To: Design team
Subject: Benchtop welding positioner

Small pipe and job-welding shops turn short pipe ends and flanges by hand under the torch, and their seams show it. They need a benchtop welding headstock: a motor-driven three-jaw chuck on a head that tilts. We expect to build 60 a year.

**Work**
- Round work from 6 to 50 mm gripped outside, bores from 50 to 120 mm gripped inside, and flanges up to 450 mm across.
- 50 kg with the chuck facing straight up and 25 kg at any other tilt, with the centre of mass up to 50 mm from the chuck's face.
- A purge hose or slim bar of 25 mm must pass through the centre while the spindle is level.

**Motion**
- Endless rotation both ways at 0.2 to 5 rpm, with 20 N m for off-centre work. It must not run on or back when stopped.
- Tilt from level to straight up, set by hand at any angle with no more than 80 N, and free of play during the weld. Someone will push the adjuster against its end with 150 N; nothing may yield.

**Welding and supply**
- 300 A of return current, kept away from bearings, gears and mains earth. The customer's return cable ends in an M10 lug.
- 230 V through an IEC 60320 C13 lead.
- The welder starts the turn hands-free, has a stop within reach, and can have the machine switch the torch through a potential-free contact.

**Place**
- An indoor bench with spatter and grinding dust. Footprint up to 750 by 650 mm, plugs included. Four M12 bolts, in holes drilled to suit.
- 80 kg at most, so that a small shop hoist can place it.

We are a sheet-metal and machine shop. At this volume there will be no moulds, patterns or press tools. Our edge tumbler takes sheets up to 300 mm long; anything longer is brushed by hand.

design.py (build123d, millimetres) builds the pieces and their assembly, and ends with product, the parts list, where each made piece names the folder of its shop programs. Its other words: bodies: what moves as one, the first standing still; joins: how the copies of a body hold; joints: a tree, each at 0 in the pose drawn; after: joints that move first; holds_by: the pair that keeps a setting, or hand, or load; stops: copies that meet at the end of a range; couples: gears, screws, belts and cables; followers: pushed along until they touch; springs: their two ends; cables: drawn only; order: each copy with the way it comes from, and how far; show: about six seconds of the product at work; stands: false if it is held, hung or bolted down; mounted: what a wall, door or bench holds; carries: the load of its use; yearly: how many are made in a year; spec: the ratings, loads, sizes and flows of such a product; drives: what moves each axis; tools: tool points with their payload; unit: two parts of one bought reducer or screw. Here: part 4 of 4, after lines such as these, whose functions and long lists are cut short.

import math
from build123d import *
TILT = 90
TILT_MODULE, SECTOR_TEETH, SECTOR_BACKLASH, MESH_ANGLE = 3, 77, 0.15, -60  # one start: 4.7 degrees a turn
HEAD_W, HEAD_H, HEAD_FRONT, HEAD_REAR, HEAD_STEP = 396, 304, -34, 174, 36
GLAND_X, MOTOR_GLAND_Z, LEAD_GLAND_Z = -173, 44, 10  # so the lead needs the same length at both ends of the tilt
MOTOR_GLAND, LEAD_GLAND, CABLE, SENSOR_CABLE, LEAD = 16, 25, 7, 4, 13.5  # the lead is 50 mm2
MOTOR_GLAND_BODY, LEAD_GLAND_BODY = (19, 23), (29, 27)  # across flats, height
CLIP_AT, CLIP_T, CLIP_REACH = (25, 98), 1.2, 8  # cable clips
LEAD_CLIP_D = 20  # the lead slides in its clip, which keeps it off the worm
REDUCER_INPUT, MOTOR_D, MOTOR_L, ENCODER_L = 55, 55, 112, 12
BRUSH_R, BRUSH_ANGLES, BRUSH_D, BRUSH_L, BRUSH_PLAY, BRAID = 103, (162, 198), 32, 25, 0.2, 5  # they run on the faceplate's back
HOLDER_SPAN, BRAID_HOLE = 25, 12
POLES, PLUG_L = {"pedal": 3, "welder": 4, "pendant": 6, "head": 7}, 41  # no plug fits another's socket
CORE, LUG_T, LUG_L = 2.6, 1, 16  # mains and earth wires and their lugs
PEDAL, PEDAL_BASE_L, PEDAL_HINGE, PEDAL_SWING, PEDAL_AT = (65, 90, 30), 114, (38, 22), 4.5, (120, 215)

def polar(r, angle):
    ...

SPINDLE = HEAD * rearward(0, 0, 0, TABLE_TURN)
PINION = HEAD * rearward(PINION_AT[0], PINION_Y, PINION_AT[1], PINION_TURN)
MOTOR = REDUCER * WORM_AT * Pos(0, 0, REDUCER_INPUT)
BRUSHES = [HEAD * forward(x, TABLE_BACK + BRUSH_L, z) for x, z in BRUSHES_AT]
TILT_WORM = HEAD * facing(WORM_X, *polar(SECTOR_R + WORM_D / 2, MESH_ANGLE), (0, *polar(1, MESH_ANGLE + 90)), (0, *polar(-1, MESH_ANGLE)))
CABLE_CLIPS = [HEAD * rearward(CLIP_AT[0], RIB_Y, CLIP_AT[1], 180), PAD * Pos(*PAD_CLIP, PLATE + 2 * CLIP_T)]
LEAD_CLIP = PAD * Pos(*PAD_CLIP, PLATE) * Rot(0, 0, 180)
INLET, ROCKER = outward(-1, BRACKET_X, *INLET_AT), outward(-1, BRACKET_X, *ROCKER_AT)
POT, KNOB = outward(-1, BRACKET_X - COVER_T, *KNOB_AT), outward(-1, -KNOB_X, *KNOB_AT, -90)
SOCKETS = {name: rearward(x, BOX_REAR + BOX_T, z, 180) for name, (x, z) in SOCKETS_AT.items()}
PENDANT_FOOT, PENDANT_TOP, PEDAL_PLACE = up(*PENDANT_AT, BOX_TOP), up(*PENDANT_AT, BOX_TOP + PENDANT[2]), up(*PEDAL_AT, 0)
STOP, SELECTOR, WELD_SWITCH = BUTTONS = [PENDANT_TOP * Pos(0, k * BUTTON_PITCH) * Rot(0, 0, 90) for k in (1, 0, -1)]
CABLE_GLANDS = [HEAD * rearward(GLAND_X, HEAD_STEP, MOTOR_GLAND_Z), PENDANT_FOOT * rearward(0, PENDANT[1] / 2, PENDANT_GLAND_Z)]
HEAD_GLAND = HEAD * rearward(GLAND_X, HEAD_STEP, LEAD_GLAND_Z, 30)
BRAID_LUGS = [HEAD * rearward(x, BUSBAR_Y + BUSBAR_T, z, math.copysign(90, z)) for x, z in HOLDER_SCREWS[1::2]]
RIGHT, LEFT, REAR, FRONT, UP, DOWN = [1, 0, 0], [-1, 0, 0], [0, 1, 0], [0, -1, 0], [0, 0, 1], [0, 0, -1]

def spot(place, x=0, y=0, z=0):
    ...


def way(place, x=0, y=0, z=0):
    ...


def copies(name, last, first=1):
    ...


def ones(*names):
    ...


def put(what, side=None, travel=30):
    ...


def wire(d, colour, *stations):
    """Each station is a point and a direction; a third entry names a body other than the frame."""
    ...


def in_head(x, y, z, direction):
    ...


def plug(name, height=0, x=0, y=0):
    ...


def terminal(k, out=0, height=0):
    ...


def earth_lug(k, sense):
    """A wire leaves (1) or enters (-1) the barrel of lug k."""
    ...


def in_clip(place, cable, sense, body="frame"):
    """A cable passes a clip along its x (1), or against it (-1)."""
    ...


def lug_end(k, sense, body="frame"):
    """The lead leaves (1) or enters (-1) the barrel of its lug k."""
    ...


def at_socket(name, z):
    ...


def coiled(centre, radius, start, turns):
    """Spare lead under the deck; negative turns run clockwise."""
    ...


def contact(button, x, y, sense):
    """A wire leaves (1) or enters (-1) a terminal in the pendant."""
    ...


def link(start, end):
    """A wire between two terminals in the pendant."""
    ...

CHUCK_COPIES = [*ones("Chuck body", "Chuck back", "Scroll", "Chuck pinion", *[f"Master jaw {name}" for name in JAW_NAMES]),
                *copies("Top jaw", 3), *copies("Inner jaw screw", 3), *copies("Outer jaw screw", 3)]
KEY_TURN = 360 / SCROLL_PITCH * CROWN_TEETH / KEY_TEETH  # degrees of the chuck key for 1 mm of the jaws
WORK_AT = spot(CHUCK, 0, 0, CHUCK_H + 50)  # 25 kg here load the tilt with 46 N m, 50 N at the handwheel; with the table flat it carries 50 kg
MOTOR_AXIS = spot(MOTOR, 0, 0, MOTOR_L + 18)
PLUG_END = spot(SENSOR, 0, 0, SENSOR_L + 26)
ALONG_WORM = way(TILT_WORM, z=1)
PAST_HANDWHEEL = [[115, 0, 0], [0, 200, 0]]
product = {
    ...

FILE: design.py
    # Rails: 230 V, 0.6 A from the fused inlet through the two-pole switch to the supply, on insulated push-on receptacles.
    #   24 V, 4.5 A from the supply to the speed board (fuse T4A); 12 V, 20 mA from the board's regulator to its controller and tachometer.
    # Earth: inlet and supply on one screw in the deck; control panel, box cover and head on a second. The cover's wire is long enough to lay it aside.
    #   Box side and rear plate stand on bare feet. All earth seats are masked before coating.
    # Head cable, 7 x 0.5 mm2, with a plug at each end: motor, earth, and 24 V, 40 mA for the encoder and the turn sensor, with their two signals.
    #   Motor, 2.8 A rated and 3.85 A peak: MOSFET, run relay and direction relay on the board; the run relay brakes it at rest.
    #   Encoder: the board's tachometer, which holds the speed under load. Turn sensor: an optocoupler, which passes one pulse a turn to the welder socket.
    # Speed potentiometer, 0.2 to 5 rpm: the controller's set point.
    # Pendant, 6 x 0.5 mm2. Stop button: one contact cuts the relays' coils, which opens motor and trigger, and one the controller's supply.
    #   Selector: the direction relay. After a stop or a change of direction nothing starts for half a second, and then only on a new press of the pedal.
    #   Weld switch: the trigger relay; when it is off the pedal only turns the table.
    # Pedal, 3 x 0.5 mm2: the ready and run relays. Welder socket: the trigger relay's contact, and the turn pulse.
    # Welding current, 300 A, insulated from the frame all the way: chuck, faceplate, two brushes, their braids, busbar, a lead of 50 mm2, return stud.
    # The plugs on the board's headers, no two of which are alike, are left undrawn
    "cables": [
        wire(CORE, "brown", (spot(INLET, 7, 3, -32), RIGHT), ([-163, 259, 106], FRONT), (spot(ROCKER, -5.5, 10, -26), LEFT)),
        wire(CORE, "blue", (spot(INLET, -7, 3, -32), RIGHT), ([-152, 260, 106], FRONT), (spot(ROCKER, 5.5, 10, -26), LEFT)),
        *[wire(CORE, colour, (spot(ROCKER, x, 0, -26), RIGHT), (spot(ROCKER, x, 0, -120), RIGHT), (terminal(k, 24 - x, 6), [0, -1, -1]), (terminal(k), FRONT))
          for k, (colour, x) in enumerate((("brown", -5.5), ("blue", 5.5)))],
        wire(CORE, "green", (spot(INLET, 0, 7, -32), RIGHT), ([-163, 272, 92], DOWN), ([-188, 251, 60], DOWN), earth_lug(1, -1)),
        wire(CORE, "green", earth_lug(0, 1), ([-95, 242, 62], [1, 0, 0.3]), (terminal(2, 14), FRONT), (terminal(2), FRONT)),
        wire(CORE, "green", earth_lug(5, 1), earth_lug(3, -1)),
        wire(CORE, "green", earth_lug(6, 1), ([-62, 150, 138], FRONT), ([-47, 135, 132], RIGHT), ([-32, 150, 126], REAR), ([-32, 250, 80], [0, 1, -0.5]),
             ([-65, 280, 54], LEFT), earth_lug(2, -1)),
        wire(CORE, "green", (spot(SOCKETS["head"], 0, 3.8, -16.5), FRONT), ([-124, 250, 95], DOWN), ([-126, 246, 66], DOWN), earth_lug(4, -1)),
        *[wire(CORE, colour, (terminal(k), REAR), (terminal(k, reach, 11), UP), ([-135 - reach / 3, 180, 95], FRONT), (plug("supply", 37, x, 25), FRONT), (plug("supply", 0, x), DOWN))
          for k, colour, reach, x in ((3, "black", 24, -2), (5, "red", 16, 2))],
        *[wire(1.6, "grey", (spot(POT, 7.5 * k, 22, -3.5), UP), ([-187, 105 - 3 * k, 139], [1, -1, 0]), (plug("speed", 60, 0, -2 * k), DOWN), (plug("speed", 0, 0, -2 * k), DOWN))
          for k in (-1, 0, 1)],
        wire(3.5, "grey", at_socket("pedal", -16.5), ([-105, 262, 84], LEFT), ([-140, 238, 86], [-0.4, -1, 0]), (plug("pedal", 12), DOWN), (plug("pedal"), DOWN)),
        wire(4, "grey", at_socket("welder", -16.5), ([-155, 243, 84], [-0.6, -1, 0]), (plug("welder", 10), DOWN), (plug("welder"), DOWN)),
        wire(5, "grey", at_socket("pendant", -16.5), ([-128, 228, 116], [-1, -1, 0]), (plug("pendant", 35), DOWN), (plug("pendant"), DOWN)),
        wire(6, "grey", at_socket("head", -16.5), ([-162, 214, 122], [-0.7, -1, 0]), (plug("head", 35), DOWN), (plug("head"), DOWN)),
        wire(CABLE, "black", (spot(SOCKETS["head"], z=PLUG_L), REAR), ([-150, 378, 152], UP), ([-176, 335, 198], [-0.5, -1, 0.4]), ([-191, 280, 207], FRONT),
             *in_clip(CABLE_CLIPS[1], CABLE, -1), ([-194, 142, 188], [-0.1, -1, 0]),
             in_head(GLAND_X, HEAD_STEP + 24, MOTOR_GLAND_Z, FRONT), in_head(GLAND_X, HEAD_STEP - 10, MOTOR_GLAND_Z, FRONT), in_head(-135, -12, 85, [1, 0, 0.8]),
             in_head(-60, -16, 109, RIGHT), *in_clip(CABLE_CLIPS[0], CABLE, -1, "head"), in_head(100, -16, 104, RIGHT),
             in_head(MOTOR_AXIS[0], 24, 122, [0, 1, 0.5]), in_head(MOTOR_AXIS[0], MOTOR_AXIS[1] - 24, 143, REAR), (MOTOR_AXIS, DOWN, "head")),
        wire(SENSOR_CABLE, "grey", (PLUG_END, REAR, "head"), in_head(76, 146, 66, UP), in_head(105, 110, 138, [1, -0.7, 0.2]), (spot(MOTOR, -6.5, 0, MOTOR_L + 18), DOWN, "head")),
        wire(CABLE, "black", (spot(CABLE_GLANDS[1], z=-8), REAR), (spot(CABLE_GLANDS[1], z=24), REAR), ([-56, 350, 138], DOWN), ([-56, 350, 30], DOWN), ([-54, 322, 3.5], FRONT),
             *coiled((-125, 200), 85, 0, -2.5), ([-120, 345, 16], [0.4, 1, 0]), ([-104, 380, 55], UP), (spot(SOCKETS["pendant"], z=PLUG_L), FRONT)),
        wire(CABLE, "black", (spot(PEDAL_PLACE, 0, PEDAL_BASE_L / 2, 10), REAR), ([84, 298, 7], [-1, -0.3, 0]), *coiled(PEDAL_AT, 95, 180, 2.75),
             ([-50, 310, 24], LEFT), ([-85, 344, 24], REAR), ([-85, 372, 51], UP), (spot(SOCKETS["pedal"], z=PLUG_L), FRONT)),
        *[wire(1.6, "grey", (spot(CABLE_GLANDS[1], x, 0, -8), FRONT), (spot(button, at[0] + 4, at[1] * 0.65, -54), way(button, -14, at[1])), contact(button, *at, -1))
          for x, button, at in ((-2, STOP, (-5, 14)), (2, STOP, (-5, -14)), (1, STOP, (5, -14)), (-1, SELECTOR, (-5, 14)), (-1, SELECTOR, (5, 14)), (0, WELD_SWITCH, (0, 14)))],
        *[link(start, end) for start, end in (((STOP, 5, 14), (STOP, -5, 14)), ((STOP, -5, -14), (SELECTOR, 5, -14)), ((SELECTOR, 5, -14), (SELECTOR, -5, -14)), ((SELECTOR, -5, -14), (WELD_SWITCH, 0, -14)))],
        *[wire(BRAID, "copper", (spot(place), REAR, f"brush {k}"), (spot(lug, -HOLDER_SPAN / 2, 0, 18), REAR, "head"), (spot(lug, 5, 0, 35.5), way(lug, x=1), "head"),
               (spot(lug, 24, 0, 35.5), way(lug, x=1), "head"), (spot(lug, 40, 0, 19.5), FRONT, "head"), (spot(lug, 24, 0, BRAID / 2 + 1), way(lug, x=-1), "head"),
               (spot(lug, 20, 0, BRAID / 2 + 1), way(lug, x=-1), "head"))
          for k, (place, lug) in enumerate(zip(BRUSHES, BRAID_LUGS), 1)],
        # 280 mm of the lead hang free between gland and terminal lug; it bends on three diameters or more through the whole tilt.
        wire(LEAD, "black", lug_end(0, 1, "head"), *[(spot(HEAD_GLAND, z=z), REAR, "head") for z in (-8, LEAD_GLAND_BODY[1])], ([-170, 112, 250], [-0.1, -0.15, -1]),
             (spot(LEAD_CLIP, 0, LEAD_CLIP_D / 2 + CLIP_REACH, LEAD_CLIP_D / 2 + CLIP_T + 1.5), [0.1, 1, 0]), lug_end(1, -1)),
    ],
    "order": [
        {"group": "top", "steps": [put("Head top-1"), put([f"Clinch nut M5-{k}" for k in (1, 3, 7, 9)], FRONT, 10)]},
        {"group": "bottom", "steps": [put("Head bottom-1"), put([f"Clinch nut M5-{k}" for k in (2, 4, 8, 10)], FRONT, 10)]},
        {"group": "spindle", "steps": [put("Spindle-1"), put("Faceplate dowel-1", FRONT), put("Spindle liner-1", REAR, 150)]},
        # The spacer backs the first inner ring while the spindle is pressed in; the second bearing is pressed on both rings at once.
        {"group": "cartridge", "steps": [
            put("Bearing housing-1"), put(["Bearing inner ring-1", "Bearing outer ring-1"], FRONT), put("Bearing spacer-1", REAR, 90), put("@spindle", FRONT, 180),
            put(["Bearing inner ring-2", "Bearing outer ring-2"], REAR, 100), put("Gear spacer-1", REAR, 85), put("Spindle key-1", way(SPINDLE, x=1), 15)]},
        {"group": "gear", "steps": [put("Main gear-1"), put("Sensor target-1", REAR, 15)]},
        {"group": "pinion", "steps": [put("Pinion shaft-1"), put("Pinion key-1", way(PINION, x=1), 10)]},
        {"group": "drive", "steps": [
            put(ones("Reducer case", "Worm wheel", "Motor stator", "Motor rotor")), put("Motor plate-1", FRONT), put(copies("Reducer screw", 4), FRONT),
            put("@pinion", FRONT, 70), put("Pinion washer-1", REAR), put("Pinion screw-1", REAR), put("Turn sensor-1", REAR), put("Sensor nut-1", REAR, 45)]},
        {"group": "brush gear", "steps": [put("Insulating plate-1"), put(copies("Brush holder", 2), FRONT, 40)]},
        {"group": "busbar", "steps": [put("Busbar-1"), put("Busbar nut-1", FRONT, 10)]},
        {"group": "head", "steps": [
            put("Head shell-1"), put(copies("Clinch nut M5", 6, 5), FRONT, 10), put(copies("Clinch nut M5", 12, 11), REAR, 10), put("Reinforcing plate-1", REAR, 40),
            put("Index plate-1", LEFT), put("Trunnion boss-1", LEFT), put("Trunnion boss-2", RIGHT), put("Stop peg-1", RIGHT), put("Sector web-1", REAR),
            put("@top", UP), put("@bottom", DOWN), put("Trunnion pin-1", RIGHT), put("Trunnion pin-2", LEFT), put("Thrust washer-1", RIGHT),
            put(ones("Motor gland", "Lead gland"), REAR), {"put": ones("Motor gland nut", "Lead gland nut"), "path": [[0, -18, 0], [70, 0, 0], [0, 200, 0]]},
            put("Tilt sector-1", LEFT, 15), put(copies("Sector dowel", 2), LEFT, 18), put(copies("Sector screw", 3), LEFT, 20),
            put("@cartridge", FRONT, 160), put(copies("Housing washer", 6), FRONT), put(copies("Housing screw", 6), FRONT),
            put("@brush gear", FRONT), put(copies("Insulator washer", 2), FRONT), put(copies("Insulator screw", 2), FRONT),
            put(copies("Brush spring", 2), FRONT, 45), put(copies("Brush", 2), FRONT),
            put("@busbar", REAR, 80), put(copies("Braid lug", 2), REAR), put(copies("Holder washer", 4), REAR), put(copies("Holder screw", 4), REAR),
            *[put(copy, REAR, 20) for copy in ones("Busbar lug", "Busbar washer", "Busbar screw", "Motor cable clip", "Clip washer", "Clip screw")],
            *[{"put": copies(name, 3), "path": [[0, 85, 0], [-400, 0, 0]]} for name in ("Pillar stud", "Pillar")], put("@gear", REAR, 140),
            put("Tab washer-1", REAR), put("Locknut-1", REAR),
            {"put": ["@drive"], "path": [[0, 35, 0], [-163, 0, 0], [0, 200, 0]]}, put(copies("Pillar washer", 3), REAR), put(copies("Pillar screw", 3), REAR),
            put("Motor plug-1", UP, 12), put("Sensor plug-1", REAR, 12), put("Gear cover-1", REAR, 150), put(copies("Cover screw", 10, 7), REAR)]},
        {"group": "worm shaft", "steps": [put("Worm housing-1"), put("Worm bush-1", way(TILT_WORM, z=-1)), put("Worm bush-2", ALONG_WORM), put("Tilt worm-1", way(TILT_WORM, z=-1), 115),
                                          put("Handwheel key-1", way(TILT_WORM, x=1), 10), *[put(copy, ALONG_WORM, 40) for copy in ones("Handwheel", "Handwheel washer", "Handwheel nut")]]},
        {"group": "box", "steps": [put("Box side-1"), put("Box front-1", FRONT)]},
        {"group": "panel", "steps": [
            put("Control panel-1"), put(copies("Clinch nut M4", 2), DOWN, 10), put("Earth stud-1", LEFT, 15), put("Mains inlet-1", LEFT, 40),
            put(ones("Mains switch", "Mains rocker"), LEFT, 40), *[put(copy, RIGHT, 12) for copy in ("Earth lug-6", "Earth lock washer-3", "Earth nut-1")],
            put(ones("Potentiometer", "Potentiometer shaft"), RIGHT), put("Potentiometer nut-1", LEFT)]},
        {"group": "box rear", "steps": [put("Box rear-1"), put([f"{name.title()} socket-1" for name in POLES], REAR), put(copies("Socket nut", 4), FRONT)]},
        {"group": "box cover", "steps": [put("Box cover-1"), put("Earth stud-2", UP, 15), *[put(copy, DOWN, 12) for copy in ("Earth lug-7", "Earth lock washer-4", "Earth nut-2")]]},
        {"group": "buttons", "steps": [
            put("Pendant lid-1"), *[put(ones(f"{name} body", f"{name} {part}"), UP) for name, part in (("Stop button", "head"), ("Selector", "handle"), ("Weld switch", "handle"))],
            put(copies("Button nut", 3), DOWN), put(ones("Stop button contacts", "Selector contacts", "Weld switch contacts"), DOWN, 10)]},
        {"group": "pendant", "steps": [put("Pendant box-1"), put("Motor gland-2", REAR), put("Motor gland nut-2", FRONT, 12), put("@buttons", UP, 50), put(copies("Pendant screw", 4), UP)]},
        {"group": "supply", "steps": [
            put(ones("Power supply case", "Power supply insert", "Terminal cover")), put("Supply tray-1", DOWN, 10), put(copies("Supply screw", 4), DOWN, 10)]},
        {"group": "left bracket", "steps": [put("Left bracket-1"), put(ones("Worm pad", "Post stud"), RIGHT), put("Trunnion bush-2", RIGHT), put("Terminal post-1", RIGHT)]},
        {"group": "right bracket", "steps": [put("Right bracket-1"), put("Quadrant-1", LEFT), put(ones("Trunnion bush", "Clamp pad"), LEFT)]},
        # The base lies on trestles until the brackets are on. The box is wired before the head stands over it.
        put("Base-1"), put(copies("Standoff", 8), UP), put("@box", UP, 60), put(copies("Box side washer", 2), DOWN), put(copies("Box side screw", 2), DOWN),
        put("@panel", LEFT, 40), put(copies("Panel screw", 2), UP, 120), put("@box rear", REAR, 60), put(copies("Box rear screw", 2), UP, 15),
        *[put([f"Earth lug-{k}" for k in layer], UP, 10) for layer in ((1, 3), (2, 4), (5,))], put(copies("Earth lock washer", 2), UP, 10), put(copies("Earth screw", 2), UP, 12),
        {"put": ["Speed board-1"], "path": [[0, 0, 12], [30, 0, 0], [0, 0, 100]]}, put(copies("Board screw", 4), UP, 110), put("@supply", UP, 110), put(copies("Tray screw", 4), UP, 110),
        put("@left bracket", LEFT, 90), put(copies("Foot screw", 6, 4), DOWN, 20), put("Speed knob-1", LEFT), put("Knob screw-1", way(KNOB, x=1), 12),
        # A block on the deck carries the head until the right bracket is bolted down.
        {"put": ["@head"], "path": [[35, 0, 0], [0, 0, 330]]}, put("@right bracket", RIGHT, 40), put(copies("Foot screw", 3), DOWN, 20),
        put("Collar-1", RIGHT), put("Collar-2", LEFT), put(copies("Collar screw", 2), REAR, 15),
        {"put": ["Clamp shoe-1"], "path": [[-9, 0, 0], [0, 95, 0], [-25, 0, 0], [0, 80, 0]]}, put("Clamp screw-1", RIGHT, 40), put("Rear cover-1", REAR, 150), put(copies("Cover screw", 6), REAR),
        {"put": ["@worm shaft"], "path": [[0, *polar(8, MESH_ANGLE)], [0, *polar(250, MESH_ANGLE + 90)]]},
        *[{"put": what, "path": PAST_HANDWHEEL} for what in (copies("Worm housing washer", 3), copies("Worm housing screw", 3),
                                                             ["Lead clip-1"], ["Motor cable clip-2"], ["Clip washer-2"], ["Clip screw-2"])],
        *[put(copy, RIGHT, 20) for copy in ones("Terminal lug", "Return stud", "Terminal washer", "Terminal bolt")],
        put("Table insulator-1", FRONT), put("Faceplate-1", FRONT), *[put(copies(name, 6), FRONT) for name in ("Screw sleeve", "Faceplate washer", "Faceplate screw")],
        put("Chuck ring-1", FRONT), put(CHUCK_COPIES, FRONT), put(copies("Chuck bolt", 3), FRONT, 70),

        # The box cover goes on last, and so comes off with everything else in place: sideways from under the lead's clip, back from under the worm, then up and out.
        {"put": ["@box cover"], "path": [[0, 0, 3], [31, 0, 0], [0, 13, 0], [0, 0, 8], [0, 267, 0]]}, put(copies("Panel screw", 4, 3), UP, 10), put(copies("Skirt screw", 2), RIGHT),
        put("@pendant", UP, 20), put(ones("Pedal base", "Pedal tread"), REAR, 200), put(ones("Head plug", "Pendant plug", "Pedal plug"), REAR, 15),
    ],
    "show": [
        {"move": {"chuck key": 12 * KEY_TURN}, "seconds": 0.7},
        {"move": {"rotation": 180}, "seconds": 1.4, "steady": True},
        {"move": {"clamp": 180}, "seconds": 0.3},
        {"move": {"handwheel": TILT * SECTOR_TEETH}, "seconds": 1.8},
        {"move": {"clamp": 0}, "seconds": 0.3},
        {"move": {"rotation": 540}, "seconds": 2.4, "steady": True},
    ],
    "stands": False,
    "mounted": ["Base-1"],
    "carries": [{"on": ["Chuck body-1"], "newtons": 250}, {"on": ["Chuck body-1"], "newtons": 500, "way": REAR}],
    "spec": {"grams": 65000, "volts": 230, "watts": 108, "work": [{"drive": "handwheel", "by": "hand", "out": "tilt", "travel": TILT, "newtons": 46000}],
             "loads": [{"on": "Chuck body-1", "newtons": 250, "way": DOWN, "at": WORK_AT}, {"joint": "rotation", "newton_metres": 20}]},
}
